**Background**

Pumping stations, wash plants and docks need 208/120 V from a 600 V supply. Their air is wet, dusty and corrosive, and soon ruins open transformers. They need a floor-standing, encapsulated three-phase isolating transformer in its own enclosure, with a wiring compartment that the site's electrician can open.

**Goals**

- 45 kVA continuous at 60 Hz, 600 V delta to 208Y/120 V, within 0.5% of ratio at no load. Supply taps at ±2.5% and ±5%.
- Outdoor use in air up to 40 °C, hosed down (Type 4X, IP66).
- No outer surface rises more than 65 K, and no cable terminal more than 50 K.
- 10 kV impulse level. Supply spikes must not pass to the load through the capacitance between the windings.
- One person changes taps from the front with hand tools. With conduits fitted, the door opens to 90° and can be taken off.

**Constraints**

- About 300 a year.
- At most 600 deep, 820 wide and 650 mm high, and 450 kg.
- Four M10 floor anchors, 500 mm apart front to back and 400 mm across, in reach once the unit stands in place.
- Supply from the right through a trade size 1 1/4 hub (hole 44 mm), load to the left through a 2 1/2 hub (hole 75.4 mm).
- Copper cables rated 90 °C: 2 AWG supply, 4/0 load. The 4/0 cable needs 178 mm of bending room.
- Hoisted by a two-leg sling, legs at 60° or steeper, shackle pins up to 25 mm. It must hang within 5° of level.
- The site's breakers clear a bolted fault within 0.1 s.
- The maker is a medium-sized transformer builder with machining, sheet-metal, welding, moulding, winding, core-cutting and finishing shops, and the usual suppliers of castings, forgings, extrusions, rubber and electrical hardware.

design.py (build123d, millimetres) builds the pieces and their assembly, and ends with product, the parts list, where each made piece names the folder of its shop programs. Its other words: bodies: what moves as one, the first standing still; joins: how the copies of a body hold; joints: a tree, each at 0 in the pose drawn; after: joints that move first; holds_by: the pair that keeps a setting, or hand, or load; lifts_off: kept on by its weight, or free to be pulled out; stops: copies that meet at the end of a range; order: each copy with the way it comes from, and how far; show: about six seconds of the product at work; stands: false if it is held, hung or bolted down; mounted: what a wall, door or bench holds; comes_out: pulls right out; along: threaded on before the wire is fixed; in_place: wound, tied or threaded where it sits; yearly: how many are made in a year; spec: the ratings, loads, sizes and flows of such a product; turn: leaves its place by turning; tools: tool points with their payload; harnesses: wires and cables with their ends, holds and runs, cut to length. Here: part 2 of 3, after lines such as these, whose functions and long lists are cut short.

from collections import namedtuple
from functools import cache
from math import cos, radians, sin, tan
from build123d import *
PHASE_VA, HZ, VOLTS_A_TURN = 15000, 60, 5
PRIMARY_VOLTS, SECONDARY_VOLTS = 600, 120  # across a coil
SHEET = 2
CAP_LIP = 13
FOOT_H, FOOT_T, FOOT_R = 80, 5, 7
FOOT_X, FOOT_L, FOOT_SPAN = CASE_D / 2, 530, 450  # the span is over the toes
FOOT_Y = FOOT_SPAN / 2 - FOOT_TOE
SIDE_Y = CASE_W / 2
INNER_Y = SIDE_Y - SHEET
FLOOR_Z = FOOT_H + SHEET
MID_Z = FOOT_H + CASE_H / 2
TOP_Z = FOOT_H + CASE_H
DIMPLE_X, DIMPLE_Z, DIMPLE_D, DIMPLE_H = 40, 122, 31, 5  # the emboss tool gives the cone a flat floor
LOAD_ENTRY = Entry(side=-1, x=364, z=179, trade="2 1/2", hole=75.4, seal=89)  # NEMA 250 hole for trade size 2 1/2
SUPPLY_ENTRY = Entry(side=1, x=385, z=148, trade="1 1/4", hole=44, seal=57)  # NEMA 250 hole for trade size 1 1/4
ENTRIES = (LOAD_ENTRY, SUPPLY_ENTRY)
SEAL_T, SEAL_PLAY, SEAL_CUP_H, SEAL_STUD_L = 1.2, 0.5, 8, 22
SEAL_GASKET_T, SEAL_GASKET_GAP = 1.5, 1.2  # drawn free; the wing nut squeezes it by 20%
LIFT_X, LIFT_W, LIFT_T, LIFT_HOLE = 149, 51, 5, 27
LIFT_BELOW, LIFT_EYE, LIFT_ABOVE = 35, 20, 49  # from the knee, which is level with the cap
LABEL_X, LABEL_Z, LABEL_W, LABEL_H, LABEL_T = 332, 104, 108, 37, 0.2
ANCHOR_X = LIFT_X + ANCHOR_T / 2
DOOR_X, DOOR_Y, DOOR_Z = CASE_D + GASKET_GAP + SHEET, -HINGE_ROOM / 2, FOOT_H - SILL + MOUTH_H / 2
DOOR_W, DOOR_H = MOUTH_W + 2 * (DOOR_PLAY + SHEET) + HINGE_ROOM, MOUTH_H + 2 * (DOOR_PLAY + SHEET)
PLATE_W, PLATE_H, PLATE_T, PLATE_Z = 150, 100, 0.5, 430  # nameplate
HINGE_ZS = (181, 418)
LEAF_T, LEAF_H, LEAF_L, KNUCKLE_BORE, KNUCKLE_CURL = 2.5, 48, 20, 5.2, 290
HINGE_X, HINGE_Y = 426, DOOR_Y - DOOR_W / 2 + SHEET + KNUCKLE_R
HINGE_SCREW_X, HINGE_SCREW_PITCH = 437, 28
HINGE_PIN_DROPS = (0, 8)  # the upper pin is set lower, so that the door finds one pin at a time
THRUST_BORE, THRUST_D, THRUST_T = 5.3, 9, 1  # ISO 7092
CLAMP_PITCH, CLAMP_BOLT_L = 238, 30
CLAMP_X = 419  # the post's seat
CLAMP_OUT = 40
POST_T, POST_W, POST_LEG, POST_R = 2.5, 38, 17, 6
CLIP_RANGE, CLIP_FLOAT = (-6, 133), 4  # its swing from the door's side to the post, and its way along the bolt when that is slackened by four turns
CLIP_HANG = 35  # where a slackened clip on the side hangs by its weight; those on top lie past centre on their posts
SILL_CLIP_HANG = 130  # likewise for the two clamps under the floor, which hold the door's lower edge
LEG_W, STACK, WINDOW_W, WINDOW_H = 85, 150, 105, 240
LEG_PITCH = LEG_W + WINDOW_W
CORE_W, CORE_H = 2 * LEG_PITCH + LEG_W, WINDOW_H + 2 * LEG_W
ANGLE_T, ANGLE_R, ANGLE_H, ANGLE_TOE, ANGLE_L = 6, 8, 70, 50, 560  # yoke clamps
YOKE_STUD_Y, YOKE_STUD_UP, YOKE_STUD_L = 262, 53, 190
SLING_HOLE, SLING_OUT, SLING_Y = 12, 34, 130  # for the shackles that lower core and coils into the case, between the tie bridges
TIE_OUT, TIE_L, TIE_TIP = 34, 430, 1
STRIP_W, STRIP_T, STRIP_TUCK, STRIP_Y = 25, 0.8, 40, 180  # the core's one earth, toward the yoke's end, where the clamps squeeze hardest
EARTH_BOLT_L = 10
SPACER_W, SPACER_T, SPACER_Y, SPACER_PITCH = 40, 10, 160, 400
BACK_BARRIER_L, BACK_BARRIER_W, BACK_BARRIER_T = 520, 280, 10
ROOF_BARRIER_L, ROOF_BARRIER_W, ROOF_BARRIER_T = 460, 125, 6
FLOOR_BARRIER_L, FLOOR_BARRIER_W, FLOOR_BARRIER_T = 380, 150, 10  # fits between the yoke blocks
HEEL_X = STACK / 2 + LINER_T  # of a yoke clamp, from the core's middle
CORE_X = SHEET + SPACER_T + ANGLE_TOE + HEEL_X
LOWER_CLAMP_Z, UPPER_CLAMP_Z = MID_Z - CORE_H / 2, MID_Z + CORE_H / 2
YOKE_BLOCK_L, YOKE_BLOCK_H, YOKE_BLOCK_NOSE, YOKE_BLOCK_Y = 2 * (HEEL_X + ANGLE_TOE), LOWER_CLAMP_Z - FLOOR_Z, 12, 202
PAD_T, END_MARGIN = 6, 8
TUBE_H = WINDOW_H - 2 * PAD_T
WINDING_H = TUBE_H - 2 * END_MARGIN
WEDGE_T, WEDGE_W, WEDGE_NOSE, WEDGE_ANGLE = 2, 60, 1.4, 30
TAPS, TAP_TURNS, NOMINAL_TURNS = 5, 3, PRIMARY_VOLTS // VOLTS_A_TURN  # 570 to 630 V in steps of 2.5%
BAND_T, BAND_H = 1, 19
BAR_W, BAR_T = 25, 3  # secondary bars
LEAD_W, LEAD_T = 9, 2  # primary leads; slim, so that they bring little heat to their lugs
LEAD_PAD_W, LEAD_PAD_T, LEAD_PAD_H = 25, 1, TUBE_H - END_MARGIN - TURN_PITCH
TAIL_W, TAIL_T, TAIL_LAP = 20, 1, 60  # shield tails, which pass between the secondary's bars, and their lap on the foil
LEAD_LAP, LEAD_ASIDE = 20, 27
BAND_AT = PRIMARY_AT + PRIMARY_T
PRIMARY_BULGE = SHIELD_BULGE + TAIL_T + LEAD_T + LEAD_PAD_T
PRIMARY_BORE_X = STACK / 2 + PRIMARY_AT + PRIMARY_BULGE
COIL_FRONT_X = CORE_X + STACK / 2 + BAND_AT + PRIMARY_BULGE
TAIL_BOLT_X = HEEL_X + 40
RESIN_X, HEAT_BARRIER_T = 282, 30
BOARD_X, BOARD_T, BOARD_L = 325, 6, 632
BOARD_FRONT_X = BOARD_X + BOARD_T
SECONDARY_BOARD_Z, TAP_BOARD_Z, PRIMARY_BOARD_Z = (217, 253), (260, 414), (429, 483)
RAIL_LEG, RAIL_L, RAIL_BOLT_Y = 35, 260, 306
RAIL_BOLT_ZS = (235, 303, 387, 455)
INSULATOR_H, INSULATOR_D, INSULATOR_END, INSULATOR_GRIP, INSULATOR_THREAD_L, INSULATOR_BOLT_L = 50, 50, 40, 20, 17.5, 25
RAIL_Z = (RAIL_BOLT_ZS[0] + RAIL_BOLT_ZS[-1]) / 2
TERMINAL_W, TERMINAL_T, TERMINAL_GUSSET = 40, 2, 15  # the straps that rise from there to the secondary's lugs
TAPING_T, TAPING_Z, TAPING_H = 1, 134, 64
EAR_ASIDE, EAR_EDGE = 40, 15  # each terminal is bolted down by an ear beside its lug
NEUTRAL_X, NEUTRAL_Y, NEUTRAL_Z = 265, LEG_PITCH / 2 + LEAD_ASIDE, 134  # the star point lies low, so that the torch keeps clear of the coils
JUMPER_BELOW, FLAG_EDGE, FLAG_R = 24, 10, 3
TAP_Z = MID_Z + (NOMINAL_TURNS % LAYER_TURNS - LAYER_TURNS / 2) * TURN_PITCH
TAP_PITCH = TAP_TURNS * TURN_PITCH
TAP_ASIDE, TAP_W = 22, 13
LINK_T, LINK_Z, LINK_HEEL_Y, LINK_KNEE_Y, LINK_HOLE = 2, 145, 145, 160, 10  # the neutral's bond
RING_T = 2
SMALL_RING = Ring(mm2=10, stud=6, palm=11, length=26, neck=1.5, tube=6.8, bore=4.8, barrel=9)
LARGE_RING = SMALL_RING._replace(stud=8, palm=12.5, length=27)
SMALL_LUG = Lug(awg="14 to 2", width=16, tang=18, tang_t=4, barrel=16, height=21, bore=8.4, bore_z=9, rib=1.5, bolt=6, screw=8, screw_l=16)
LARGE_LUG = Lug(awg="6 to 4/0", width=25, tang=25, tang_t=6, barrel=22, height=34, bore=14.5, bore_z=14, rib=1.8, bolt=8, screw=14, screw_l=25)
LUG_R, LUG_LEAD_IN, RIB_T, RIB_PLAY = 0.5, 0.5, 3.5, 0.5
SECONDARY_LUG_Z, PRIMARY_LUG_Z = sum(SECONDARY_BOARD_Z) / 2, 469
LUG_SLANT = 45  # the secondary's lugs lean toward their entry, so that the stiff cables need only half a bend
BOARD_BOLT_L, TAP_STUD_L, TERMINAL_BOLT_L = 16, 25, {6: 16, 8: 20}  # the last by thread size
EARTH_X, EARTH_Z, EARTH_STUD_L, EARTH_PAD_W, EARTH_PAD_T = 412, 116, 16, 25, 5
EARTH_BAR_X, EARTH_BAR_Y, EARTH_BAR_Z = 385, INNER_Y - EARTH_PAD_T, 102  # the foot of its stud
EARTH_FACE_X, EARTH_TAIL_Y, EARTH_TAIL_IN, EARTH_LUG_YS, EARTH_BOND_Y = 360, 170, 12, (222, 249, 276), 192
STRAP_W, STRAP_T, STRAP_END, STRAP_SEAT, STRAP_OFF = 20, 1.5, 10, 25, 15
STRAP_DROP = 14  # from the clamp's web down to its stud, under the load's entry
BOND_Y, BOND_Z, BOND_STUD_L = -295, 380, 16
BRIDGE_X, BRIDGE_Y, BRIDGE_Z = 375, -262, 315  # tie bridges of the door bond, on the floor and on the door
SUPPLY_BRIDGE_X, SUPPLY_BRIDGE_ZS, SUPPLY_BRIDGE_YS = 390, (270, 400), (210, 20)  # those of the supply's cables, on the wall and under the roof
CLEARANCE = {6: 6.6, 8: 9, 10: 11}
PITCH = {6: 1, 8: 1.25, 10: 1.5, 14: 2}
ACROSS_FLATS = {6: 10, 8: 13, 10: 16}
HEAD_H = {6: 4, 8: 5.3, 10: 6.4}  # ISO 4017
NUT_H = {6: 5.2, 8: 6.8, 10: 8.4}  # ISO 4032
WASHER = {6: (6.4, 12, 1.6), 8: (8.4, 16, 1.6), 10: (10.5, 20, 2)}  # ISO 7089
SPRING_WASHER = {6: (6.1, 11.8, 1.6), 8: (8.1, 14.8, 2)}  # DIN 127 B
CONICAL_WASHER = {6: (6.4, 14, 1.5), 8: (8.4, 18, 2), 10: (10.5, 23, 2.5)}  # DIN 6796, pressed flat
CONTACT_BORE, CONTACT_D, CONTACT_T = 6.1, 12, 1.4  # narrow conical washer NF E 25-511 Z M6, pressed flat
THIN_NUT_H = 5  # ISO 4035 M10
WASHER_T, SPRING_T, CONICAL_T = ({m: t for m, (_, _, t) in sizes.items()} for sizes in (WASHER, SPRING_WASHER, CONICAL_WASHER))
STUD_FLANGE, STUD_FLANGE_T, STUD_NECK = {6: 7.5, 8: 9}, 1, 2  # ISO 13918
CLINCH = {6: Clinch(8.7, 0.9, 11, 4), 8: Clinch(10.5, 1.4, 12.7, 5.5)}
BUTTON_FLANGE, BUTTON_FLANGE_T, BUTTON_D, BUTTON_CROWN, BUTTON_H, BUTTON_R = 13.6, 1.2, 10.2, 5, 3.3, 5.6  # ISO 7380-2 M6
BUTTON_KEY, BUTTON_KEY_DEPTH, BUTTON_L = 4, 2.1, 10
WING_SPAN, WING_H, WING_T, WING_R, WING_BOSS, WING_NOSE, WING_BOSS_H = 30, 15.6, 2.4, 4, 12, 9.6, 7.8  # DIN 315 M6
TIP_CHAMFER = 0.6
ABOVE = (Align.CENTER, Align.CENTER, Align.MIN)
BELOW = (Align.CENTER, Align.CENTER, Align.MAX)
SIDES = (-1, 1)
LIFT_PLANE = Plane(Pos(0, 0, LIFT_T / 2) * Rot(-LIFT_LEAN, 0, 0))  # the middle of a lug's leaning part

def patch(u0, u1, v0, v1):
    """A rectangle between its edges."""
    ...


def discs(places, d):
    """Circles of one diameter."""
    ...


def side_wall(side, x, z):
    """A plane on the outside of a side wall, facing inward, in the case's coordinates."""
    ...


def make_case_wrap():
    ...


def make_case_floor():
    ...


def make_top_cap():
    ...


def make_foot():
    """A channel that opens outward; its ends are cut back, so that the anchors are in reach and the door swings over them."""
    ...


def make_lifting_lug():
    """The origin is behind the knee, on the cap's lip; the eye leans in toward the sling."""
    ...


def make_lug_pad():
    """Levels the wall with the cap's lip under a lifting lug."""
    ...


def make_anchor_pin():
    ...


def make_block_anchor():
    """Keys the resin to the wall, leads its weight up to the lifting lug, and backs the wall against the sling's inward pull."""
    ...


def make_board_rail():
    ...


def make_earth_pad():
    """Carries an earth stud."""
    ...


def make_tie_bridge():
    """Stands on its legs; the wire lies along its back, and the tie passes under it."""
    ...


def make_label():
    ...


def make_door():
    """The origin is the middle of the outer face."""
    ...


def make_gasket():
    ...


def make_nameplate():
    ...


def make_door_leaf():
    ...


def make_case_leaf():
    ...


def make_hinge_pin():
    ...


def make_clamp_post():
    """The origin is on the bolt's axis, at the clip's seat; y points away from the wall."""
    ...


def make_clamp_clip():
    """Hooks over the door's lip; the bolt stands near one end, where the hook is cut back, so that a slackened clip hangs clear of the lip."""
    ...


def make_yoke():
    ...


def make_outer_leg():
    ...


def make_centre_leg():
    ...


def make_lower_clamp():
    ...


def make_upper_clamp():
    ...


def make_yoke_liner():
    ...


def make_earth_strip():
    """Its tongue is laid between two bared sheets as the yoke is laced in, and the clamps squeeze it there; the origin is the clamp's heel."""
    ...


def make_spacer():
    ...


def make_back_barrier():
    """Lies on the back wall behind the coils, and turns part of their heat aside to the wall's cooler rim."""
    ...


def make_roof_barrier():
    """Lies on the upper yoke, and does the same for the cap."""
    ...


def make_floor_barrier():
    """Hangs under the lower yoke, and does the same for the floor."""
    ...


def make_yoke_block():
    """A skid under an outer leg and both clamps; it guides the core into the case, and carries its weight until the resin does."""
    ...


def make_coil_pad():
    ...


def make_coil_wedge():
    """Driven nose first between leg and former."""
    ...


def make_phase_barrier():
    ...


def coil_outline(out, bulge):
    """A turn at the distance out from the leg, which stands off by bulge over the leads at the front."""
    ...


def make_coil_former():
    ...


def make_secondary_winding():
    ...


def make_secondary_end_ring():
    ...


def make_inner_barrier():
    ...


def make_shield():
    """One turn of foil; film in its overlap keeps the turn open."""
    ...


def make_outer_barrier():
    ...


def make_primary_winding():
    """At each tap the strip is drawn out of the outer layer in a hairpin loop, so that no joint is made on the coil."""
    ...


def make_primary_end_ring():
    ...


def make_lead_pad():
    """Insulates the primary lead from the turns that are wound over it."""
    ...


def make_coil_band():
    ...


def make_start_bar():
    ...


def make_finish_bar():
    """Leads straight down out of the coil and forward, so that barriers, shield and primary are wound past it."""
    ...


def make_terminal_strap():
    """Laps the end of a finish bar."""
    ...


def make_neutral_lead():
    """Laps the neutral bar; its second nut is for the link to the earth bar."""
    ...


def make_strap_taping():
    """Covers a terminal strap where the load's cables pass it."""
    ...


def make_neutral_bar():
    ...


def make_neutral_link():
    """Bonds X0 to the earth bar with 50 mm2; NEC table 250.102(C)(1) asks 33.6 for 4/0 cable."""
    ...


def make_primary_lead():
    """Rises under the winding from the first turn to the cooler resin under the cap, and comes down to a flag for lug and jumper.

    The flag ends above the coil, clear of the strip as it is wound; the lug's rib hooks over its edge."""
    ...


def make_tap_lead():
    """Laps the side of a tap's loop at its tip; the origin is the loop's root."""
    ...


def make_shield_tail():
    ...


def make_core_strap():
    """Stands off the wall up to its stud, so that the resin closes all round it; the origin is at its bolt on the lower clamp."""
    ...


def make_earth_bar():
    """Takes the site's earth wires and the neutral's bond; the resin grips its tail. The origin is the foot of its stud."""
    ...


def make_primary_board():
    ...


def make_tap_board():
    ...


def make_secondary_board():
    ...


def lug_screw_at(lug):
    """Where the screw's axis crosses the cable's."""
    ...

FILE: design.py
def make_cable_lug(lug):
    """The origin is under its bolt hole, and the cable enters along -x; its rib hooks over the bar's edge, so that the screw can't turn it."""
    heel, mouth, rib = lug.tang / 2, lug.tang / 2 + lug.barrel, -lug.tang / 2 - RIB_PLAY
    with BuildPart() as body:
        with BuildSketch(Plane.XZ) as section:
            Polygon((rib, 0), (mouth, 0), (mouth, lug.height), (heel, lug.height), (heel, lug.tang_t),
                    (rib - RIB_T, lug.tang_t), (rib - RIB_T, -lug.rib), (rib, -lug.rib), align=None)
            fillet(section.vertices(), LUG_R)
        extrude(amount=lug.width / 2, both=True)
        Hole(CLEARANCE[lug.bolt] / 2)
        with Locations(Plane.YZ.offset(mouth) * Pos(0, lug.bore_z)):
            CounterSinkHole(lug.bore / 2, lug.bore / 2 + LUG_LEAD_IN, counter_sink_angle=90)
        with Locations(lug_screw_at(lug)):
            Cylinder(lug.screw / 2, lug.height, align=ABOVE, mode=Mode.SUBTRACT)
    return body.part


def make_lug_screw(lug):
    """Its round point, whose centre is the origin, runs down to the floor of the cable's bore."""
    radius = lug.screw / 2
    with BuildPart() as screw:
        with BuildSketch(Plane.XZ):
            with BuildLine():
                Polyline((radius, 0), (radius, lug.screw_l - radius), (0, lug.screw_l - radius), (0, -radius))
                CenterArc((0, 0), radius, -90, 90)
            make_face()
        revolve(axis=Axis.Z)
        with BuildSketch(Plane.XY.offset(lug.screw_l - radius)):
            RegularPolygon(radius / 2, 6, major_radius=False)
        extrude(amount=-radius, mode=Mode.SUBTRACT)
    return screw.part


def make_hole_seal(entry):
    """A cover with its stud, whose boss centres it in the hole; the wall's outer face is z = 0."""
    with BuildPart() as cover:
        with Locations((0, 0, -SEAL_GASKET_GAP)):
            Cylinder(entry.seal / 2, SEAL_T, align=BELOW)
            Cylinder(entry.hole / 2 - SEAL_PLAY, SEAL_GASKET_GAP + SEAL_T, align=ABOVE)
        Cylinder(entry.hole / 2 - SEAL_PLAY - SEAL_T, SEAL_GASKET_GAP + SEAL_T, align=BELOW, mode=Mode.SUBTRACT)
        Cylinder(6 / 2, SEAL_STUD_L, align=ABOVE)  # M6
        chamfer(cover.edges().group_by(Axis.Z)[-1], TIP_CHAMFER)
    return cover.part


def make_seal_gasket(entry):
    return make_washer(entry.hole, entry.seal, SEAL_GASKET_T)


def make_seal_cup(entry):
    with BuildPart() as cup:
        Cylinder(entry.seal / 2, SEAL_CUP_H, align=ABOVE)
        fillet(cup.edges().group_by(Axis.Z)[-1], 2 * SEAL_T)
        offset(amount=-SEAL_T, openings=cup.faces().sort_by(Axis.Z)[0])
        Hole(CLEARANCE[6] / 2)
    return cup.part


def make_wing_nut(m):
    with BuildPart() as nut:
        with BuildSketch(Plane.XZ) as wings:
            Polygon((0, 0), (WING_NOSE / 2, 0), (WING_SPAN / 2, WING_BOSS_H), (WING_SPAN / 2, WING_H), (WING_BOSS / 2, WING_H),
                    (WING_NOSE / 2 - 1, WING_BOSS_H), (0, WING_BOSS_H), align=None)
            fillet(wings.vertices().group_by(Axis.Y)[-1], WING_R)
            mirror(about=Plane.YZ)
        extrude(amount=WING_T / 2, both=True)
        Cone(WING_BOSS / 2, WING_NOSE / 2, WING_BOSS_H, align=ABOVE)
        Hole(m / 2)
    return nut.part


@cache
def make_bolt(m, length):
    with BuildPart() as bolt:
        Cylinder(m / 2, length, align=BELOW)
        chamfer(bolt.edges().sort_by(Axis.Z)[0], TIP_CHAMFER)
        add(hexagon(m, HEAD_H[m]))
    return bolt.part


def hexagon(m, height):
    """A head or nut blank with its corners turned off."""
    flat = ACROSS_FLATS[m] / 2
    corner, bevel = 1.25 * flat, 0.2 * flat
    with BuildPart() as blank:
        with BuildSketch():
            RegularPolygon(flat, 6, major_radius=False)
        extrude(amount=height)
        with BuildSketch(Plane.XZ):
            Polygon((0, 0), (flat - 0.1, 0), (corner, bevel), (corner, height - bevel), (flat - 0.1, height), (0, height), align=None)
        revolve(axis=Axis.Z, mode=Mode.INTERSECT)
    return blank.part


@cache
def make_nut(m, height=None):
    with BuildPart() as nut:
        add(hexagon(m, height or NUT_H[m]))
        Hole(m / 2)
    return nut.part


@cache
def make_washer(bore, outside, t):
    with BuildPart() as washer:
        Cylinder(outside / 2, t, align=ABOVE)
        Hole(bore / 2)
    return washer.part


def make_clinch_nut(m):
    with BuildPart() as nut:
        Cylinder(CLINCH[m].d / 2, CLINCH[m].height, align=ABOVE)
        Cylinder(CLINCH[m].hole / 2, CLINCH[m].shank, align=BELOW)
        Hole(m / 2)
    return nut.part


def make_button_screw(m):
    shoulder, crown = (BUTTON_D / 2, BUTTON_FLANGE_T), (BUTTON_CROWN / 2, BUTTON_H)
    with BuildPart() as screw:
        Cylinder(m / 2, BUTTON_L, align=BELOW)
        chamfer(screw.edges().sort_by(Axis.Z)[0], TIP_CHAMFER)
        with BuildSketch(Plane.XZ):
            with BuildLine():
                Polyline(crown, (0, BUTTON_H), (0, 0), (BUTTON_FLANGE / 2, 0), (BUTTON_FLANGE / 2, BUTTON_FLANGE_T), shoulder)
                RadiusArc(shoulder, crown, -BUTTON_R)
            make_face()
        revolve(axis=Axis.Z)
        with BuildSketch(Plane.XY.offset(BUTTON_H)):
            RegularPolygon(BUTTON_KEY / 2, 6, major_radius=False)
        extrude(amount=-BUTTON_KEY_DEPTH, mode=Mode.SUBTRACT)
    return screw.part


def make_rod(d, length):
    with BuildPart() as rod:
        Cylinder(d / 2, length, align=BELOW)
        chamfer(rod.edges().filter_by(GeomType.CIRCLE), TIP_CHAMFER)
    return rod.part


def make_weld_stud(m, length):
    """ISO 13918 type PT."""
    with BuildPart() as stud:
        Cylinder(STUD_FLANGE[m] / 2, STUD_FLANGE_T, align=ABOVE)
        Cylinder(m / 2 - PITCH[m] / 3, STUD_NECK, align=ABOVE)
        with Locations((0, 0, STUD_NECK)):
            Cylinder(m / 2, length - STUD_NECK, align=ABOVE)
        chamfer(stud.edges().group_by(Axis.Z)[-1], TIP_CHAMFER)
    return stud.part


def make_insulator():
    with BuildPart() as insulator:
        Cylinder(INSULATOR_END / 2, INSULATOR_H, align=ABOVE)
        with BuildSketch(Plane.XY.offset(INSULATOR_H / 2)):
            RegularPolygon(INSULATOR_D / 2, 8)
        extrude(amount=INSULATOR_GRIP / 2, both=True)
        with Locations((0, 0, 0), (0, 0, INSULATOR_H)):
            Cylinder(10 / 2, 2 * INSULATOR_THREAD_L, mode=Mode.SUBTRACT)  # M10
    return insulator.part


def make_lock_washer(m):
    bore, outside, t = SPRING_WASHER[m]
    with BuildPart() as washer:
        add(make_washer(bore, outside, t))
        with Locations(Location((0, outside / 2, t / 2), (0, 30, 0))):
            Box(0.4, outside / 2, 4 * t, mode=Mode.SUBTRACT)
    return washer.part


def make_ring_terminal(size):
    """The palm lies on z = 0 round the stud; the wire leaves along +x."""
    palm, tube = size.palm / 2, size.tube / 2
    neck, throat = Plane.YZ.offset(palm + size.neck), Plane.YZ.offset(size.length - palm - size.barrel)
    with BuildPart() as terminal:
        with BuildSketch():
            Circle(palm)
            add(patch(0, palm + size.neck, -palm, palm))
            Circle(WASHER[size.stud][0] / 2, mode=Mode.SUBTRACT)
        extrude(amount=RING_T)
        loft([neck * patch(-palm, palm, 0, RING_T), throat * patch(-tube, tube, 0, size.tube)])
        extrude(throat * discs([(0, tube)], size.tube - 0.1), size.barrel)
        extrude(throat * discs([(0, tube)], size.bore), size.barrel, mode=Mode.SUBTRACT)
    return terminal.part


# ---- Places

def facing(way, x, y, z):
    """A place whose z axis points along way; its y axis is upright if way is level."""
    return Plane((x, y, z), x_dir=(1, 0, 0) if way[2] else (-way[1], way[0], 0), z_dir=way).location


def lifted(places, height):
    """The same places, further along their own z axes."""
    return [place * Pos(0, 0, height) for place in places]


def in_barrel(places, lug):
    """Where the screws of lugs stand as they are delivered, run right down."""
    return [place * Pos(lug_screw_at(lug)) for place in places]


FRONT, BACK, RIGHT, LEFT, UP, DOWN = (1, 0, 0), (-1, 0, 0), (0, 1, 0), (0, -1, 0), (0, 0, 1), (0, 0, -1)
PHASE_YS = (-LEG_PITCH, 0, LEG_PITCH)
FINISH_YS = [y + LEAD_ASIDE for y in PHASE_YS]
WINDOW_YS = (-LEG_PITCH / 2, LEG_PITCH / 2)
CLAMP_FACE_X = CORE_X + HEEL_X + ANGLE_T
LEAF_SCREWS = [(HINGE_SCREW_X - HINGE_X, (LEAF_H + end * HINGE_SCREW_PITCH) / 2) for end in SIDES]
HINGE_SCREW_ZS = [z + THRUST_T + up for z in HINGE_ZS for _, up in LEAF_SCREWS]
YOKE_STUDS = [(side * YOKE_STUD_Y, z) for z in (LOWER_CLAMP_Z + YOKE_STUD_UP, UPPER_CLAMP_Z - YOKE_STUD_UP) for side in SIDES]
STRAP_TAP = (-YOKE_STUD_Y, EARTH_Z + STRAP_DROP - LOWER_CLAMP_Z)
TIE_HOLES = [(TIE_OUT, y) for y in WINDOW_YS]
SLING_HOLES = [(SLING_OUT, side * SLING_Y) for side in SIDES]
TAIL_TAPS = [(TAIL_BOLT_X - HEEL_X, y) for y in PHASE_YS]
STRIP_TAP = (TIE_OUT, STRIP_Y)
TAP_ZS = [TAP_Z + (k - TAPS // 2) * TAP_PITCH for k in range(TAPS)]
TAP_STUDS = [(y + (-1) ** k * TAP_ASIDE, z) for y in PHASE_YS for k, z in enumerate(TAP_ZS)]
NOMINAL_TAPS = TAP_STUDS[TAPS // 2::TAPS]
H_BOLTS = [(y, PRIMARY_LUG_Z) for y in PHASE_YS]  # H3, H2, H1
JUMPER_BOLTS = [(y, z - JUMPER_BELOW) for y, z in H_BOLTS]
X_BOLTS = [(y, SECONDARY_LUG_Z) for y in (NEUTRAL_Y, *FINISH_YS)]  # X0, X3, X2, X1
EARTH_LUGS = [(y, EARTH_BAR_Z + (SMALL_LUG.tang - BAR_W) / 2) for y in EARTH_LUG_YS]  # load, electrode, supply
LINK_BOLTS = [(BOARD_FRONT_X + TERMINAL_T, NEUTRAL_Y, LINK_Z), (EARTH_FACE_X, EARTH_BOND_Y, EARTH_BAR_Z)]
INSULATORS = [(y - EAR_ASIDE, z) for y, z in X_BOLTS] + [(y + EAR_ASIDE, z) for y, z in JUMPER_BOLTS]

at_case = Pos(0, 0, FOOT_H)
at_feet = [Pos(FOOT_X, side * FOOT_Y, 0) * Rot(0, 0, 90 - 90 * side) for side in SIDES]
at_lifting_lugs = [facing((0, side, 0), LIFT_X, side * (SIDE_Y + SHEET), TOP_Z) for side in SIDES]
at_lifting_eyes = [place * LIFT_PLANE.location * Pos(0, LIFT_EYE) for place in at_lifting_lugs]
at_lug_pads = [facing((0, side, 0), LIFT_X, side * SIDE_Y, TOP_Z - CAP_LIP) for side in SIDES]
at_anchor_pins = [facing((0, side, 0), DIMPLE_X, side * INNER_Y, DIMPLE_Z) for side in SIDES]
at_entries = [at_case * side_wall(entry.side, entry.x, entry.z).location for entry in ENTRIES]
at_seal_gaskets, at_seal_cups = lifted(at_entries, -SEAL_GASKET_GAP), lifted(at_entries, SHEET)
at_anchors = [Pos(ANCHOR_X, side * INNER_Y, MID_Z) * Rot(90 - 90 * side, 0, 0) for side in SIDES]
at_rails = [Pos(BOARD_X, side * INNER_Y, RAIL_Z) * Rot(90 - 90 * side, 0, 0) for side in SIDES]
at_rail_nuts = [facing(BACK, BOARD_X - SHEET, side * RAIL_BOLT_Y, z) for side in SIDES for z in RAIL_BOLT_ZS]
at_board_bolts = [facing(FRONT, BOARD_FRONT_X, side * RAIL_BOLT_Y, z) for z in RAIL_BOLT_ZS for side in SIDES]
at_insulators = [facing(FRONT, BOARD_X - INSULATOR_H, y, z) for y, z in INSULATORS]
at_ears = lifted(at_insulators, INSULATOR_H + BOARD_T)
at_insulator_washers = lifted(at_ears[:len(X_BOLTS)], TERMINAL_T) + lifted(at_ears[len(X_BOLTS):], LEAD_T)
at_hinges = [Pos(HINGE_X, HINGE_Y, z) for z in HINGE_ZS]
at_hinge_pins = [place * Pos(0, 0, -LEAF_H - drop) for place, drop in zip(at_hinges, HINGE_PIN_DROPS)]
at_hinge_nuts = [facing(RIGHT, HINGE_SCREW_X, HINGE_Y - KNUCKLE_BORE / 2, z) for z in HINGE_SCREW_ZS]
at_clamps = [Pos(CLAMP_X, end * CLAMP_PITCH / 2, TOP_Z + CLAMP_OUT) * Rot(90, 0, 0) for end in SIDES]
at_clamps += [Pos(CLAMP_X, SIDE_Y + CLAMP_OUT, MID_Z - end * CLAMP_PITCH / 2) for end in SIDES]
at_clamps += [Pos(CLAMP_X, -end * CLAMP_PITCH / 2, FOOT_H - CLAMP_OUT) * Rot(-90, 0, 0) for end in SIDES]
at_clamp_washers = [place * facing(FRONT, SHEET, 0, 0) * Rot(0, 0, 90) for place in at_clamps]
at_earth_pads = [facing(RIGHT, EARTH_X, -INNER_Y, EARTH_Z), facing(LEFT, EARTH_BAR_X, INNER_Y, EARTH_BAR_Z)]
at_earth_studs = lifted(at_earth_pads, EARTH_PAD_T)
at_earth_ring = at_earth_studs[0] * Pos(0, 0, STRAP_T)
at_bond = facing(BACK, DOOR_X - SHEET, BOND_Y, BOND_Z)
at_bond_ring = at_bond * Pos(0, 0, STUD_FLANGE_T + WASHER_T[6]) * Rot(0, 0, -90)
at_tie_bridges = [Pos(BRIDGE_X, BRIDGE_Y, FLOOR_Z) * Rot(0, 0, 45), facing(BACK, DOOR_X - SHEET, BOND_Y, BRIDGE_Z) * Rot(0, 0, 90)]
at_supply_bridges = [facing(LEFT, SUPPLY_BRIDGE_X, INNER_Y, z) * Rot(0, 0, 90) for z in SUPPLY_BRIDGE_ZS]
at_supply_bridges += [facing(DOWN, SUPPLY_BRIDGE_X, y, TOP_Z - SHEET) * Rot(0, 0, 90) for y in SUPPLY_BRIDGE_YS]

at_core = Pos(CORE_X, 0, MID_Z)
at_coils = [at_core * Pos(0, y, 0) for y in PHASE_YS]
at_yokes = [at_core * Rot(turn, 0, 0) * Pos(0, 0, -(WINDOW_H + LEG_W) / 2) for turn in (0, 180)]
at_outer_legs = [at_core * Rot(0, 0, turn) * Pos(0, LEG_PITCH, 0) for turn in (180, 0)]
at_lower_clamps, at_upper_clamps = ([Pos(CORE_X, 0, z) * Rot(0, 0, turn) * Pos(HEEL_X, 0, 0) for turn in (0, 180)] for z in (LOWER_CLAMP_Z, UPPER_CLAMP_Z))
at_liners = [facing((way, 0, 0), CORE_X + way * STACK / 2, 0, yoke.position.Z) for yoke in at_yokes for way in (1, -1)]
at_yoke_studs = [facing(FRONT, CORE_X + YOKE_STUD_L / 2, y, z) for y, z in YOKE_STUDS]
at_yoke_nuts = [facing((way, 0, 0), CORE_X + way * (HEEL_X + ANGLE_T), y, z) for way in (1, -1) for y, z in YOKE_STUDS]
at_tie_feet, at_tie_tops = ([Pos(CORE_X + way * (HEEL_X + TIE_OUT), y, z) for way in SIDES for y in WINDOW_YS] for z in (LOWER_CLAMP_Z - THIN_NUT_H, UPPER_CLAMP_Z))
at_tie_rods = lifted(at_tie_feet, TIE_L - TIE_TIP)
at_core_washers = at_yoke_nuts + at_tie_tops
at_core_nuts = lifted(at_core_washers, WASHER_T[10])
at_spacers = [facing(FRONT, SHEET + SPACER_T / 2, side * SPACER_Y, MID_Z + end * SPACER_PITCH / 2) for end in SIDES for side in SIDES]
at_back_barrier = facing(FRONT, SHEET + BACK_BARRIER_T / 2, 0, MID_Z)
at_roof_barrier = Pos(CORE_X, 0, UPPER_CLAMP_Z + ROOF_BARRIER_T / 2) * Rot(0, 0, 90)
at_floor_barrier = Pos(CORE_X, 0, LOWER_CLAMP_Z - FLOOR_BARRIER_T / 2) * Rot(0, 0, 90)
at_yoke_blocks = [facing(RIGHT, CORE_X, side * YOKE_BLOCK_Y, FLOOR_Z + YOKE_BLOCK_H / 2) for side in SIDES]
at_coil_pads = [at_core * Pos(0, y, end * (WINDOW_H - PAD_T) / 2) for end in SIDES for y in WINDOW_YS]
at_wedges = [facing((way, 0, 0), CORE_X + way * (STACK + WEDGE_T) / 2, y, MID_Z) for y in PHASE_YS for way in SIDES]
at_wedges += [facing((0, way, 0), CORE_X, y + way * (LEG_W + WEDGE_T) / 2, MID_Z) for y in PHASE_YS for way in SIDES]
at_phase_barriers = [facing(RIGHT, CORE_X, y, MID_Z) for y in WINDOW_YS]
at_bands = [coil * Pos(0, 0, end * (WINDING_H - BAND_H) / 2) for coil in at_coils for end in SIDES]
at_end_rings = [coil * Pos(0, 0, end * (WINDING_H + END_MARGIN) / 2) for coil in at_coils for end in SIDES]
at_lead_pads = [coil * facing(BACK, PRIMARY_BORE_X, 0, (TUBE_H - LEAD_PAD_H) / 2) for coil in at_coils]
at_start_bars = [coil * Pos(0, -LEAD_ASIDE, 0) for coil in at_coils]
at_finish_bars = [coil * Pos(0, LEAD_ASIDE, 0) for coil in at_coils]
at_terminal_straps = [Pos(0, y, 0) for y in FINISH_YS]
at_tapings = [Pos(BOARD_FRONT_X + TERMINAL_T / 2, y, TAPING_Z) for y in FINISH_YS]
at_tap_leads = [Pos(COIL_FRONT_X, y, z) * Rot(180 * k, 0, 0) for y in PHASE_YS for k, z in enumerate(TAP_ZS)]
at_neutral_bar = facing(FRONT, NEUTRAL_X, 0, NEUTRAL_Z)
at_neutral_lead = Pos(0, NEUTRAL_Y, 0)
at_strip = at_upper_clamps[0] * Pos(0, STRIP_Y, 0)
at_earth_bar = Pos(EARTH_BAR_X, EARTH_BAR_Y, EARTH_BAR_Z)
at_strap = Pos(CLAMP_FACE_X, -YOKE_STUD_Y, EARTH_Z + STRAP_DROP)
at_earth_washers = [at_lower_clamps[0] * Pos(x, y, ANGLE_T + TAIL_T) for x, y in TAIL_TAPS]
at_earth_washers += [at_strap * facing(FRONT, STRAP_T, 0, 0), at_upper_clamps[0] * Pos(*STRIP_TAP, STRIP_T)]
at_earth_bolts = lifted(at_earth_washers, CONICAL_T[6])

at_taps, at_nominal_taps, at_h, at_jumpers, at_x = ([facing(FRONT, BOARD_FRONT_X, y, z) for y, z in studs]
                                                    for studs in (TAP_STUDS, NOMINAL_TAPS, H_BOLTS, JUMPER_BOLTS, X_BOLTS))
behind_taps = [facing(BACK, BOARD_X, y, z) for y, z in TAP_STUDS]
at_link_ends = [facing(FRONT, *at) for at in LINK_BOLTS]
at_tap_rings = lifted(at_nominal_taps, WASHER_T[6] + NUT_H[6])
at_jumper_rings = [place * Rot(0, 0, turn) for place, turn in zip(lifted(at_jumpers, LEAD_T), (-90, -135, -135))]
at_small_lugs = lifted(at_h, LEAD_T) + [facing(FRONT, EARTH_FACE_X, y, z) * Rot(0, 0, 90) for y, z in EARTH_LUGS]
at_large_lugs = [place * Rot(0, 0, -90 - LUG_SLANT) for place in lifted(at_x, TERMINAL_T)]
at_small_rings = at_jumper_rings + at_tap_rings + [at_bond_ring]
# each terminal's bolt goes in from the front, into a nut that is clinched in the copper; the boards lie in no joint that carries current
at_small_captives = [facing(BACK, x, y, z) for x, bolts in ((BOARD_FRONT_X, H_BOLTS + JUMPER_BOLTS), (EARTH_FACE_X - BAR_T, EARTH_LUGS)) for y, z in bolts]
at_large_captives = [facing(BACK, BOARD_FRONT_X, y, z) for y, z in X_BOLTS]
at_large_captives += [facing(BACK, x - t, y, z) for (x, y, z), t in zip(LINK_BOLTS, (TERMINAL_T, BAR_T))]
# conical washers keep the joints tight as they warm and cool; the ring terminals on studs take split washers
at_small_tangs, at_jumper_palms = lifted(at_small_lugs, SMALL_LUG.tang_t), lifted(at_jumper_rings, RING_T)
at_large_tangs = lifted(at_large_lugs, LARGE_LUG.tang_t) + lifted(at_link_ends, LINK_T)
at_small_bolts = lifted(at_small_tangs, CONICAL_T[6]) + lifted(at_jumper_palms, WASHER_T[6] + CONTACT_T)
at_small_palms, at_large_palms = lifted(at_tap_rings + [at_bond_ring], RING_T), lifted([at_earth_ring], RING_T)
at_bar_washers = lifted(at_earth_studs[1:], BAR_T)
at_large_nuts = lifted(at_large_palms, SPRING_T[8]) + lifted(at_bar_washers, CONICAL_T[8])


def make_potting_block():
    """Sand-filled epoxy, poured with the case on its back; it takes the shape of all that it buries."""
    buried = [
        (make_case_wrap(), [at_case]), (make_anchor_pin(), at_anchor_pins), (make_block_anchor(), at_anchors),
        (make_lower_clamp(), at_lower_clamps), (make_upper_clamp(), at_upper_clamps), (make_spacer(), at_spacers),
        (make_rod(10, YOKE_STUD_L), at_yoke_studs), (make_rod(10, TIE_L), at_tie_rods), (make_bolt(6, EARTH_BOLT_L), at_earth_bolts),
        (make_washer(*WASHER[10]), at_core_washers), (make_nut(10), at_core_nuts), (make_nut(10, THIN_NUT_H), at_tie_feet),
        (make_yoke_liner(), at_liners), (make_earth_strip(), [at_strip]), (make_washer(*CONICAL_WASHER[6]), at_earth_washers),
        (make_coil_pad(), at_coil_pads), (make_coil_wedge(), at_wedges), (make_phase_barrier(), at_phase_barriers),
        (make_yoke_block(), at_yoke_blocks), (make_coil_former(), at_coils), (make_coil_band(), at_bands),
        (make_start_bar(), at_start_bars), (make_finish_bar(), at_finish_bars), (make_primary_lead(), at_coils),
        (make_shield_tail(), at_coils), (make_primary_winding(), at_coils), (make_earth_bar(), [at_earth_bar]),
        (make_neutral_bar(), [at_neutral_bar]), (make_neutral_lead(), [at_neutral_lead]), (make_core_strap(), [at_strap]),
        (make_back_barrier(), [at_back_barrier]), (make_roof_barrier(), [at_roof_barrier]),
        (make_floor_barrier(), [at_floor_barrier]),
    ]
    with BuildPart() as block:
        extrude(Plane.YZ.offset(SHEET) * patch(-INNER_Y, INNER_Y, FLOOR_Z, TOP_Z - SHEET), RESIN_X - SHEET)
        # the dimples are welded shut round their pins
        with Locations(*at_anchor_pins):
            Cone(DIMPLE_D / 2 - DIMPLE_H, DIMPLE_D / 2, DIMPLE_H, align=BELOW, mode=Mode.SUBTRACT)
        # the insulators dip their feet into it; trapped air keeps it out of their inserts
        with Locations(*at_insulators):
            Cylinder(INSULATOR_END / 2, INSULATOR_H, align=ABOVE, mode=Mode.SUBTRACT)
        # the varnished core and coils are closed to the sand
        with BuildSketch(facing(FRONT, CORE_X, 0, MID_Z)):
            Rectangle(CORE_W, CORE_H)
            with GridLocations(LEG_PITCH, 0, len(WINDOW_YS), 1):
                Rectangle(WINDOW_W, WINDOW_H, mode=Mode.SUBTRACT)
        extrude(amount=STACK / 2, both=True, mode=Mode.SUBTRACT)
        with BuildSketch(*at_coils):
            add(coil_outline(BAND_AT, PRIMARY_BULGE))
            add(coil_outline(WEDGE_T, 0), mode=Mode.SUBTRACT)
        extrude(amount=TUBE_H / 2, both=True, mode=Mode.SUBTRACT)
        add([place * piece for piece, places in buried for place in places], mode=Mode.SUBTRACT)
        # the resin doesn't reach the play round the bolts
        add(block.solids().sort_by(SortBy.VOLUME)[-1], mode=Mode.REPLACE)
    return block.part


def make_heat_barrier():
    """Foamed epoxy, poured on the cured block; it keeps the coils' heat out of the wiring compartment."""
    crossing = [
        (make_primary_winding(), at_coils), (make_tap_lead(), at_tap_leads), (make_primary_lead(), at_coils),
        (make_finish_bar(), at_finish_bars), (make_neutral_lead(), [at_neutral_lead]), (make_core_strap(), [at_strap]),
        (make_earth_bar(), [at_earth_bar]), (make_insulator(), at_insulators), (make_board_rail(), at_rails),
        (make_terminal_strap(), at_terminal_straps),
    ]
    with BuildPart() as layer:
        extrude(Plane.YZ.offset(RESIN_X) * patch(-INNER_Y, INNER_Y, FLOOR_Z, TOP_Z - SHEET), HEAT_BARRIER_T)
        add([place * piece for piece, places in crossing for place in places], mode=Mode.SUBTRACT)
        # it doesn't reach the insulators' inserts
        add(layer.solids().sort_by(SortBy.VOLUME)[-1], mode=Mode.REPLACE)
    return layer.part


def copies(piece, places):
    return [place * piece for place in places]


if __name__ == "__main__":
    assembly = Compound(children=[
        at_case * make_case_wrap(),  # Case wrap-1
        at_case * make_case_floor(),  # Case floor-1
        at_case * make_top_cap(),  # Top cap-1
        *copies(make_foot(), at_feet),  # Foot
        *copies(make_lug_pad(), at_lug_pads),  # Lug pad
        *copies(make_lifting_lug(), at_lifting_lugs),  # Lifting lug
        *copies(make_anchor_pin(), at_anchor_pins),  # Anchor pin
        *copies(make_block_anchor(), at_anchors),  # Block anchor
        *copies(make_board_rail(), at_rails),  # Board rail
        *copies(make_clamp_post(), at_clamps),  # Clamp post
        *copies(make_clinch_nut(6), [place * facing(BACK, -POST_T, 0, 0) for place in at_clamps] + at_rail_nuts + at_hinge_nuts),  # Clinch nut
        *copies(make_clamp_clip(), at_clamps),  # Clamp clip
        *copies(make_washer(*WASHER[6]), at_clamp_washers),  # Clamp washer
        *copies(make_bolt(6, CLAMP_BOLT_L), lifted(at_clamp_washers, WASHER_T[6])),  # Clamp bolt
        *copies(make_case_leaf(), [place * Rot(0, 0, 90) for place in lifted(at_hinges, -LEAF_H)]),  # Case leaf
        *copies(make_hinge_pin(), at_hinge_pins),  # Hinge pin
        *copies(make_washer(THRUST_BORE, THRUST_D, THRUST_T), at_hinges),  # Thrust washer
        facing(LEFT, LABEL_X, -SIDE_Y, LABEL_Z) * make_label(),  # Label-1
        *copies(make_earth_pad(), at_earth_pads),  # Earth pad
        *copies(make_weld_stud(8, EARTH_STUD_L), at_earth_studs),  # Earth stud
        at_entries[0] * make_hole_seal(LOAD_ENTRY),  # Large hole seal-1
        at_entries[1] * make_hole_seal(SUPPLY_ENTRY),  # Small hole seal-1
        at_seal_gaskets[0] * make_seal_gasket(LOAD_ENTRY),  # Large seal gasket-1
        at_seal_gaskets[1] * make_seal_gasket(SUPPLY_ENTRY),  # Small seal gasket-1
        at_seal_cups[0] * make_seal_cup(LOAD_ENTRY),  # Large seal cup-1
        at_seal_cups[1] * make_seal_cup(SUPPLY_ENTRY),  # Small seal cup-1
        *copies(make_wing_nut(6), lifted(at_seal_cups, SEAL_CUP_H)),  # Wing nut

        Pos(DOOR_X, DOOR_Y, DOOR_Z) * make_door(),  # Door-1
        facing(BACK, DOOR_X - SHEET, 0, DOOR_Z) * make_gasket(),  # Gasket-1
        facing(FRONT, DOOR_X, 0, PLATE_Z) * make_nameplate(),  # Nameplate-1
        *copies(make_door_leaf(), lifted(at_hinges, THRUST_T)),  # Door leaf
        *copies(make_button_screw(6), [facing(LEFT, HINGE_SCREW_X, DOOR_Y - DOOR_W / 2, z) for z in HINGE_SCREW_ZS]),  # Hinge screw
        at_bond * make_weld_stud(6, BOND_STUD_L),  # Door earth stud-1
        *copies(make_tie_bridge(), at_tie_bridges + at_supply_bridges),  # Tie bridge

        *copies(make_yoke(), at_yokes),  # Core yoke
        *copies(make_outer_leg(), at_outer_legs),  # Core outer leg
        at_core * make_centre_leg(),  # Core centre leg-1
        *copies(make_yoke_liner(), at_liners),  # Yoke liner
        at_strip * make_earth_strip(),  # Core earth strip-1
        *copies(make_lower_clamp(), at_lower_clamps),  # Lower yoke clamp

        *copies(make_upper_clamp(), at_upper_clamps),  # Upper yoke clamp
        *copies(make_rod(10, YOKE_STUD_L), at_yoke_studs),  # Yoke stud
        *copies(make_rod(10, TIE_L), at_tie_rods),  # Tie rod
        *copies(make_washer(*WASHER[10]), at_core_washers),  # Washer M10
        *copies(make_nut(10), at_core_nuts),  # Nut M10
        *copies(make_nut(10, THIN_NUT_H), at_tie_feet),  # Lock nut M10
        *copies(make_spacer(), at_spacers),  # Spacer
        *copies(make_yoke_block(), at_yoke_blocks),  # Yoke block
        at_back_barrier * make_back_barrier(),  # Back barrier-1
        at_roof_barrier * make_roof_barrier(),  # Roof barrier-1
        at_floor_barrier * make_floor_barrier(),  # Floor barrier-1
        *copies(make_coil_pad(), at_coil_pads),  # Coil pad
        *copies(make_coil_wedge(), at_wedges),  # Coil wedge
        *copies(make_phase_barrier(), at_phase_barriers),  # Phase barrier
        *copies(make_coil_former(), at_coils),  # Coil former
        *copies(make_secondary_winding(), at_coils),  # Secondary winding
        *copies(make_inner_barrier(), at_coils),  # Inner barrier
        *copies(make_shield(), at_coils),  # Shield
        *copies(make_outer_barrier(), at_coils),  # Outer barrier
        *copies(make_primary_winding(), at_coils),  # Primary winding
        *copies(make_secondary_end_ring(), at_end_rings),  # Secondary end ring
        *copies(make_primary_end_ring(), at_end_rings),  # Primary end ring
        *copies(make_lead_pad(), at_lead_pads),  # Lead pad
        *copies(make_coil_band(), at_bands),  # Coil band
        *copies(make_start_bar(), at_start_bars),  # Start bar
        *copies(make_finish_bar(), at_finish_bars),  # Finish bar
        *copies(make_terminal_strap(), at_terminal_straps),  # Terminal strap
        *copies(make_strap_taping(), at_tapings),  # Strap taping
        *copies(make_primary_lead(), at_coils),  # Primary lead
        *copies(make_shield_tail(), at_coils),  # Shield tail
        *copies(make_tap_lead(), at_tap_leads),  # Tap lead
        at_neutral_bar * make_neutral_bar(),  # Neutral bar-1
        at_neutral_lead * make_neutral_lead(),  # Neutral lead-1
        at_strap * make_core_strap(),  # Core strap-1
        *copies(make_washer(*CONICAL_WASHER[6]), at_earth_washers + at_small_tangs),  # Conical washer
        *copies(make_bolt(6, EARTH_BOLT_L), at_earth_bolts),  # Earth bolt
        Location() * make_potting_block(),  # Potting block-1
        Location() * make_heat_barrier(),  # Heat barrier-1

        facing(FRONT, BOARD_X, 0, sum(SECONDARY_BOARD_Z) / 2) * make_secondary_board(),  # Secondary board-1
        facing(FRONT, BOARD_X, 0, sum(TAP_BOARD_Z) / 2) * make_tap_board(),  # Tap board-1
        facing(FRONT, BOARD_X, 0, sum(PRIMARY_BOARD_Z) / 2) * make_primary_board(),  # Primary board-1
        *copies(make_bolt(6, BOARD_BOLT_L), lifted(at_board_bolts, CONICAL_T[6])),  # Board bolt
        *copies(make_insulator(), at_insulators),  # Insulator
        *copies(make_washer(*CONICAL_WASHER[10]), at_insulator_washers),  # Insulator washer
        *copies(make_bolt(10, INSULATOR_BOLT_L), lifted(at_insulator_washers, CONICAL_T[10])),  # Insulator bolt
        *copies(make_bolt(6, TAP_STUD_L), lifted(behind_taps, LEAD_T)),  # Tap stud
        *copies(make_clinch_nut(6), at_small_captives),  # Terminal nut M6
        *copies(make_clinch_nut(8), at_large_captives),  # Terminal nut M8
        *copies(make_cable_lug(SMALL_LUG), at_small_lugs),  # Small cable lug
        *copies(make_cable_lug(LARGE_LUG), at_large_lugs),  # Large cable lug
        *copies(make_lug_screw(SMALL_LUG), in_barrel(at_small_lugs, SMALL_LUG)),  # Lug screw M8
        *copies(make_lug_screw(LARGE_LUG), in_barrel(at_large_lugs, LARGE_LUG)),  # Lug screw M14
        at_earth_bar * make_earth_bar(),  # Earth bar-1
        Location() * make_neutral_link(),  # Neutral link-1
        *copies(make_bolt(6, TERMINAL_BOLT_L[6]), at_small_bolts),  # Terminal bolt M6
        *copies(make_bolt(8, TERMINAL_BOLT_L[8]), lifted(at_large_tangs, CONICAL_T[8])),  # Terminal bolt M8
        *copies(make_washer(*CONICAL_WASHER[6]), at_board_bolts),  # Board washer
        *copies(make_washer(*WASHER[6]), at_taps),  # Tap washer
        *copies(make_nut(6), lifted(at_taps, WASHER_T[6])),  # Tap nut
        *copies(make_washer(*WASHER[6]), at_jumper_palms + lifted([at_bond_ring], -WASHER_T[6])),  # Washer M6
        *copies(make_washer(CONTACT_BORE, CONTACT_D, CONTACT_T), lifted(at_jumper_palms, WASHER_T[6])),  # Narrow conical washer
        *copies(make_ring_terminal(SMALL_RING), at_small_rings),  # Ring terminal M6
        at_earth_ring * make_ring_terminal(LARGE_RING),  # Ring terminal M8-1
        *copies(make_lock_washer(6), at_small_palms),  # Lock washer M6
        *copies(make_nut(6), lifted(at_small_palms, SPRING_T[6])),  # Nut M6
        *copies(make_washer(*CONICAL_WASHER[8]), at_large_tangs + at_bar_washers),  # Large conical washer
        *copies(make_lock_washer(8), at_large_palms),  # Lock washer M8
        *copies(make_nut(8), at_large_nuts),  # Nut M8
    ])


# ---- Product

def made(folder, material, finish, **more):
    return {"folder": folder, "material": material, "finish": finish, **more}


def bought(name, material, finish, **more):
    return {"bought": name, "material": material, "finish": finish, **more}


def conical_washer(m, grams):
    bore, outside, t = CONICAL_WASHER[m]
    return bought(f"conical spring washer M{m}, DIN 6796, {bore} x {outside} x {t}", "spring steel", "zinc steel", grams=grams)


def ring_terminal(size, grams):
    return bought(f"bare ring terminal {size.mm2} mm2, M{size.stud}", "copper, tinned", "tin", grams=grams)


def thread(m, start, end, male=False):
    return {"male": male, "d": m, "pitch": PITCH[m], "from": start, "to": end}


def cable_lug(size, lug, grams):
    """The body and the screw of a bought lug."""
    name = f"mechanical cable lug {lug.awg} AWG, tinned copper, UL 486A-B, with turn-prevent rib, for an M{lug.bolt} bolt"
    x, y, z = lug_screw_at(lug)
    return {f"{size} cable lug": bought(name, *TINNED_COPPER, grams=grams[0], threads=[thread(lug.screw, (x, y, lug.height), (x, y, z))]),
            f"Lug screw M{lug.screw}": bought(name, *ZINC_STEEL, grams=grams[1], threads=[thread(lug.screw, (0, 0, lug.screw_l - lug.screw / 2), (0, 0, 0), True)])}


def hole_seal(size, entry, grams):
    """The cover of a bought hole seal, the gasket that is bonded to it, and the cup behind the wall."""
    name = f"hole seal, Type 4X, trade size {entry.trade}"
    return {f"{size} hole seal": bought(name, *STAINLESS, grams=grams[0], threads=[thread(6, (0, 0, SHEET), (0, 0, SEAL_STUD_L), True)]),
            f"{size} seal gasket": bought(name, "silicone", "black rubber", grams=grams[1]),
            f"{size} seal cup": bought(f"backing cup of a {name}", *STAINLESS, grams=grams[2])}


def named(piece, first, last=None):
    """The copies first to last of a piece."""
    return [f"{piece}-{k}" for k in range(first, (last or first) + 1)]


def joined(how, ones, others):
    """Joins each of ones to its share of others."""
    return [[one, others[k * len(others) // len(ones)], how] for k, one in enumerate(ones)]


def put(names, way, travel):
    return {"put": names, "from": way, "travel": travel}


def led_in(names, *path):
    return {"put": names, "path": path}


def wound(names):
    return {"put": names, "in_place": "wound"}


def clinched(piece, nuts):
    """A terminal with its nuts pressed in from behind, as a group of the same name."""
    return {"group": piece.lower(), "steps": [{"put": [piece]}, put(nuts, BACK, 20)]}


def yoke_drawn_up(first):
    """The two studs of a yoke, with their washers and nuts at the front and at the back."""
    return [put(named("Yoke stud", first, first + 1), BACK, 240),
            *[put(named(piece, k, k + 1), way, 60) for k, way in ((first, FRONT), (first + len(YOKE_STUDS), BACK)) for piece in ("Washer M10", "Nut M10")]]


def ring(on, terminal, size, place):
    """A wire's end in a ring terminal."""
    mouth = place * Pos(size.length - size.palm / 2, 0, size.tube / 2)
    return {"on": on, "drawn": terminal, "by": f"ring M{size.stud}", "at": tuple(mouth.position), "out": tuple(place.x_axis.direction)}


def jumper(k, via, holds):
    """Leads from the nominal tap of coil k to the next coil's terminal; coil 1 is that of H3."""
    to = k % 3 + 1
    return {"name": f"Tap jumper {k}", "after": "Terminal bolt M6-7",
            "ends": {"tap": ring(f"Tap stud-{TAPS * k - TAPS // 2}", f"Ring terminal M6-{3 + k}", SMALL_RING, at_tap_rings[k - 1]),
                     "line": ring(f"Terminal bolt M6-{6 + to}", f"Ring terminal M6-{to}", SMALL_RING, at_jumper_rings[to - 1])},
            "holds": holds, "runs": [["tap", *via, "line"]], "wires": [[f"H{4 - to}", "tap.1", "line.1", "10 mm2 black silicone 600 V", PHASE_VA / PRIMARY_VOLTS]]}


STAINLESS = ("stainless steel 316", "stainless steel")
LINING = "light grey paint"  # inside the wiring compartment, where bright steel would throw the terminals' heat back
PAINTED = ("stainless steel 316", "light grey paint")  # outside, where bare stainless would radiate poorly
ZINC_STEEL = ("mild steel S235", "zinc steel")
BOLT_STEEL = ("bolt steel 23MnB4", "zinc steel")  # class 8.8
CLAMP_STEEL = ("mild steel S235", "black paint")
CORE_STEEL = ("grain-oriented electrical steel", "steel")
COPPER = ("copper ETP", "copper")
TINNED_COPPER = ("copper ETP", "tin")
WINDING = ("copper winding", "copper")  # the turns and the film or enamel between them as one solid
INSULATION = ("insulation winding", "#d9b85c plastic")  # glass cloth in formers, bands and tapings, aramid paper in barriers and end rings
ARAMID = ("aramid paper", "#e3d3a3 plastic")
LAMINATE = ("GPO-3 laminate", "#a8352a plastic")
BRASS = ("brass C260", "brass")
PHASES, CLAMPS = (1, 2, 3), (1, 2, 3, 4, 5, 6)  # two clamps each on top, at the side and below
WRAP, CAP, FLOOR = ["Case wrap-1"], ["Top cap-1"], ["Case floor-1"]
LEGS = ["Core outer leg-1", "Core centre leg-1", "Core outer leg-2"]
HINGE_AXIS = {"at": (HINGE_X, HINGE_Y, HINGE_ZS[0]), "axis": DOWN}
SLACKENED = {f"bolt {k}": 360 * CLIP_FLOAT / PITCH[6] for k in CLAMPS}
FLOATED = {f"clip {k}.slide": CLIP_FLOAT for k in CLAMPS}
SWUNG_CLEAR = {f"clip {k}.turn": turn for k, turn in zip(CLAMPS, 2 * [CLIP_RANGE[1]] + 2 * [CLIP_HANG] + 2 * [SILL_CLIP_HANG])}
JUMPER_X = BOARD_FRONT_X + SMALL_RING.tube / 2

product = {
    "name": "Encapsulated three-phase dry-type transformer, 45 kVA",
    "yearly": 300,
    "pieces": {
        "Case wrap": made("case_wrap", *PAINTED, inside=LINING),
        "Case floor": made("case_floor", *PAINTED, inside=LINING),
        "Top cap": made("top_cap", *PAINTED, inside=LINING),
        "Foot": made("foot", *STAINLESS),
        "Lug pad": made("lug_pad", *STAINLESS),
        "Lifting lug": made("lifting_lug", *STAINLESS),
        "Anchor pin": made("anchor_pin", *STAINLESS),
        "Block anchor": made("block_anchor", *STAINLESS),
        "Board rail": made("board_rail", *STAINLESS),
        "Earth pad": made("earth_pad", *STAINLESS),
        "Tie bridge": made("tie_bridge", *STAINLESS),
        "Clamp post": made("clamp_post", *STAINLESS),
        "Clamp clip": made("clamp_clip", *STAINLESS),
        "Case leaf": made("case_leaf", *STAINLESS),
        "Hinge pin": made("hinge_pin", *STAINLESS),
        "Label": made("label", "polyester film", "white plastic"),
        "Door": made("door", *STAINLESS, inside=LINING),
        "Gasket": made("gasket", "foam", "dark grey plastic"),  # closed-cell silicone sponge with an adhesive back
        "Nameplate": made("nameplate", *STAINLESS),
        "Door leaf": made("door_leaf", *STAINLESS),
        "Core yoke": made("yoke", *CORE_STEEL),
        "Core outer leg": made("outer_leg", *CORE_STEEL),
        "Core centre leg": made("centre_leg", *CORE_STEEL),
        "Lower yoke clamp": made("lower_clamp", *CLAMP_STEEL, threads=[thread(6, (ANGLE_T, *STRAP_TAP), (0, *STRAP_TAP)),
                                                                      *[thread(10, (*at, ANGLE_T), (*at, 0)) for at in TIE_HOLES],
                                                                      *[thread(6, (*at, ANGLE_T), (*at, 0)) for at in TAIL_TAPS]]),
        "Upper yoke clamp": made("upper_clamp", *CLAMP_STEEL, threads=[thread(6, (*STRIP_TAP, -ANGLE_T), (*STRIP_TAP, 0))]),
        "Yoke liner": made("yoke_liner", *ARAMID),
        "Core earth strip": made("earth_strip", *TINNED_COPPER),
        "Spacer": made("spacer", *LAMINATE),
        "Yoke block": made("yoke_block", *LAMINATE),
        "Back barrier": made("back_barrier", *LAMINATE),
        "Roof barrier": made("roof_barrier", *LAMINATE),
        "Floor barrier": made("floor_barrier", *LAMINATE),
        "Coil pad": made("coil_pad", *LAMINATE),
        "Coil wedge": made("coil_wedge", *LAMINATE),
        "Phase barrier": made("phase_barrier", *LAMINATE),
        "Coil former": made("coil_former", *INSULATION),
        "Secondary winding": made("secondary_winding", *WINDING),
        "Inner barrier": made("inner_barrier", *INSULATION),
        "Shield": made("shield", *WINDING),
        "Outer barrier": made("outer_barrier", *INSULATION),
        "Primary winding": made("primary_winding", *WINDING),
        "Secondary end ring": made("secondary_end_ring", *INSULATION),
        "Primary end ring": made("primary_end_ring", *INSULATION),
        "Lead pad": made("lead_pad", *ARAMID),
        "Coil band": made("coil_band", *INSULATION),
        "Start bar": made("start_bar", *COPPER),
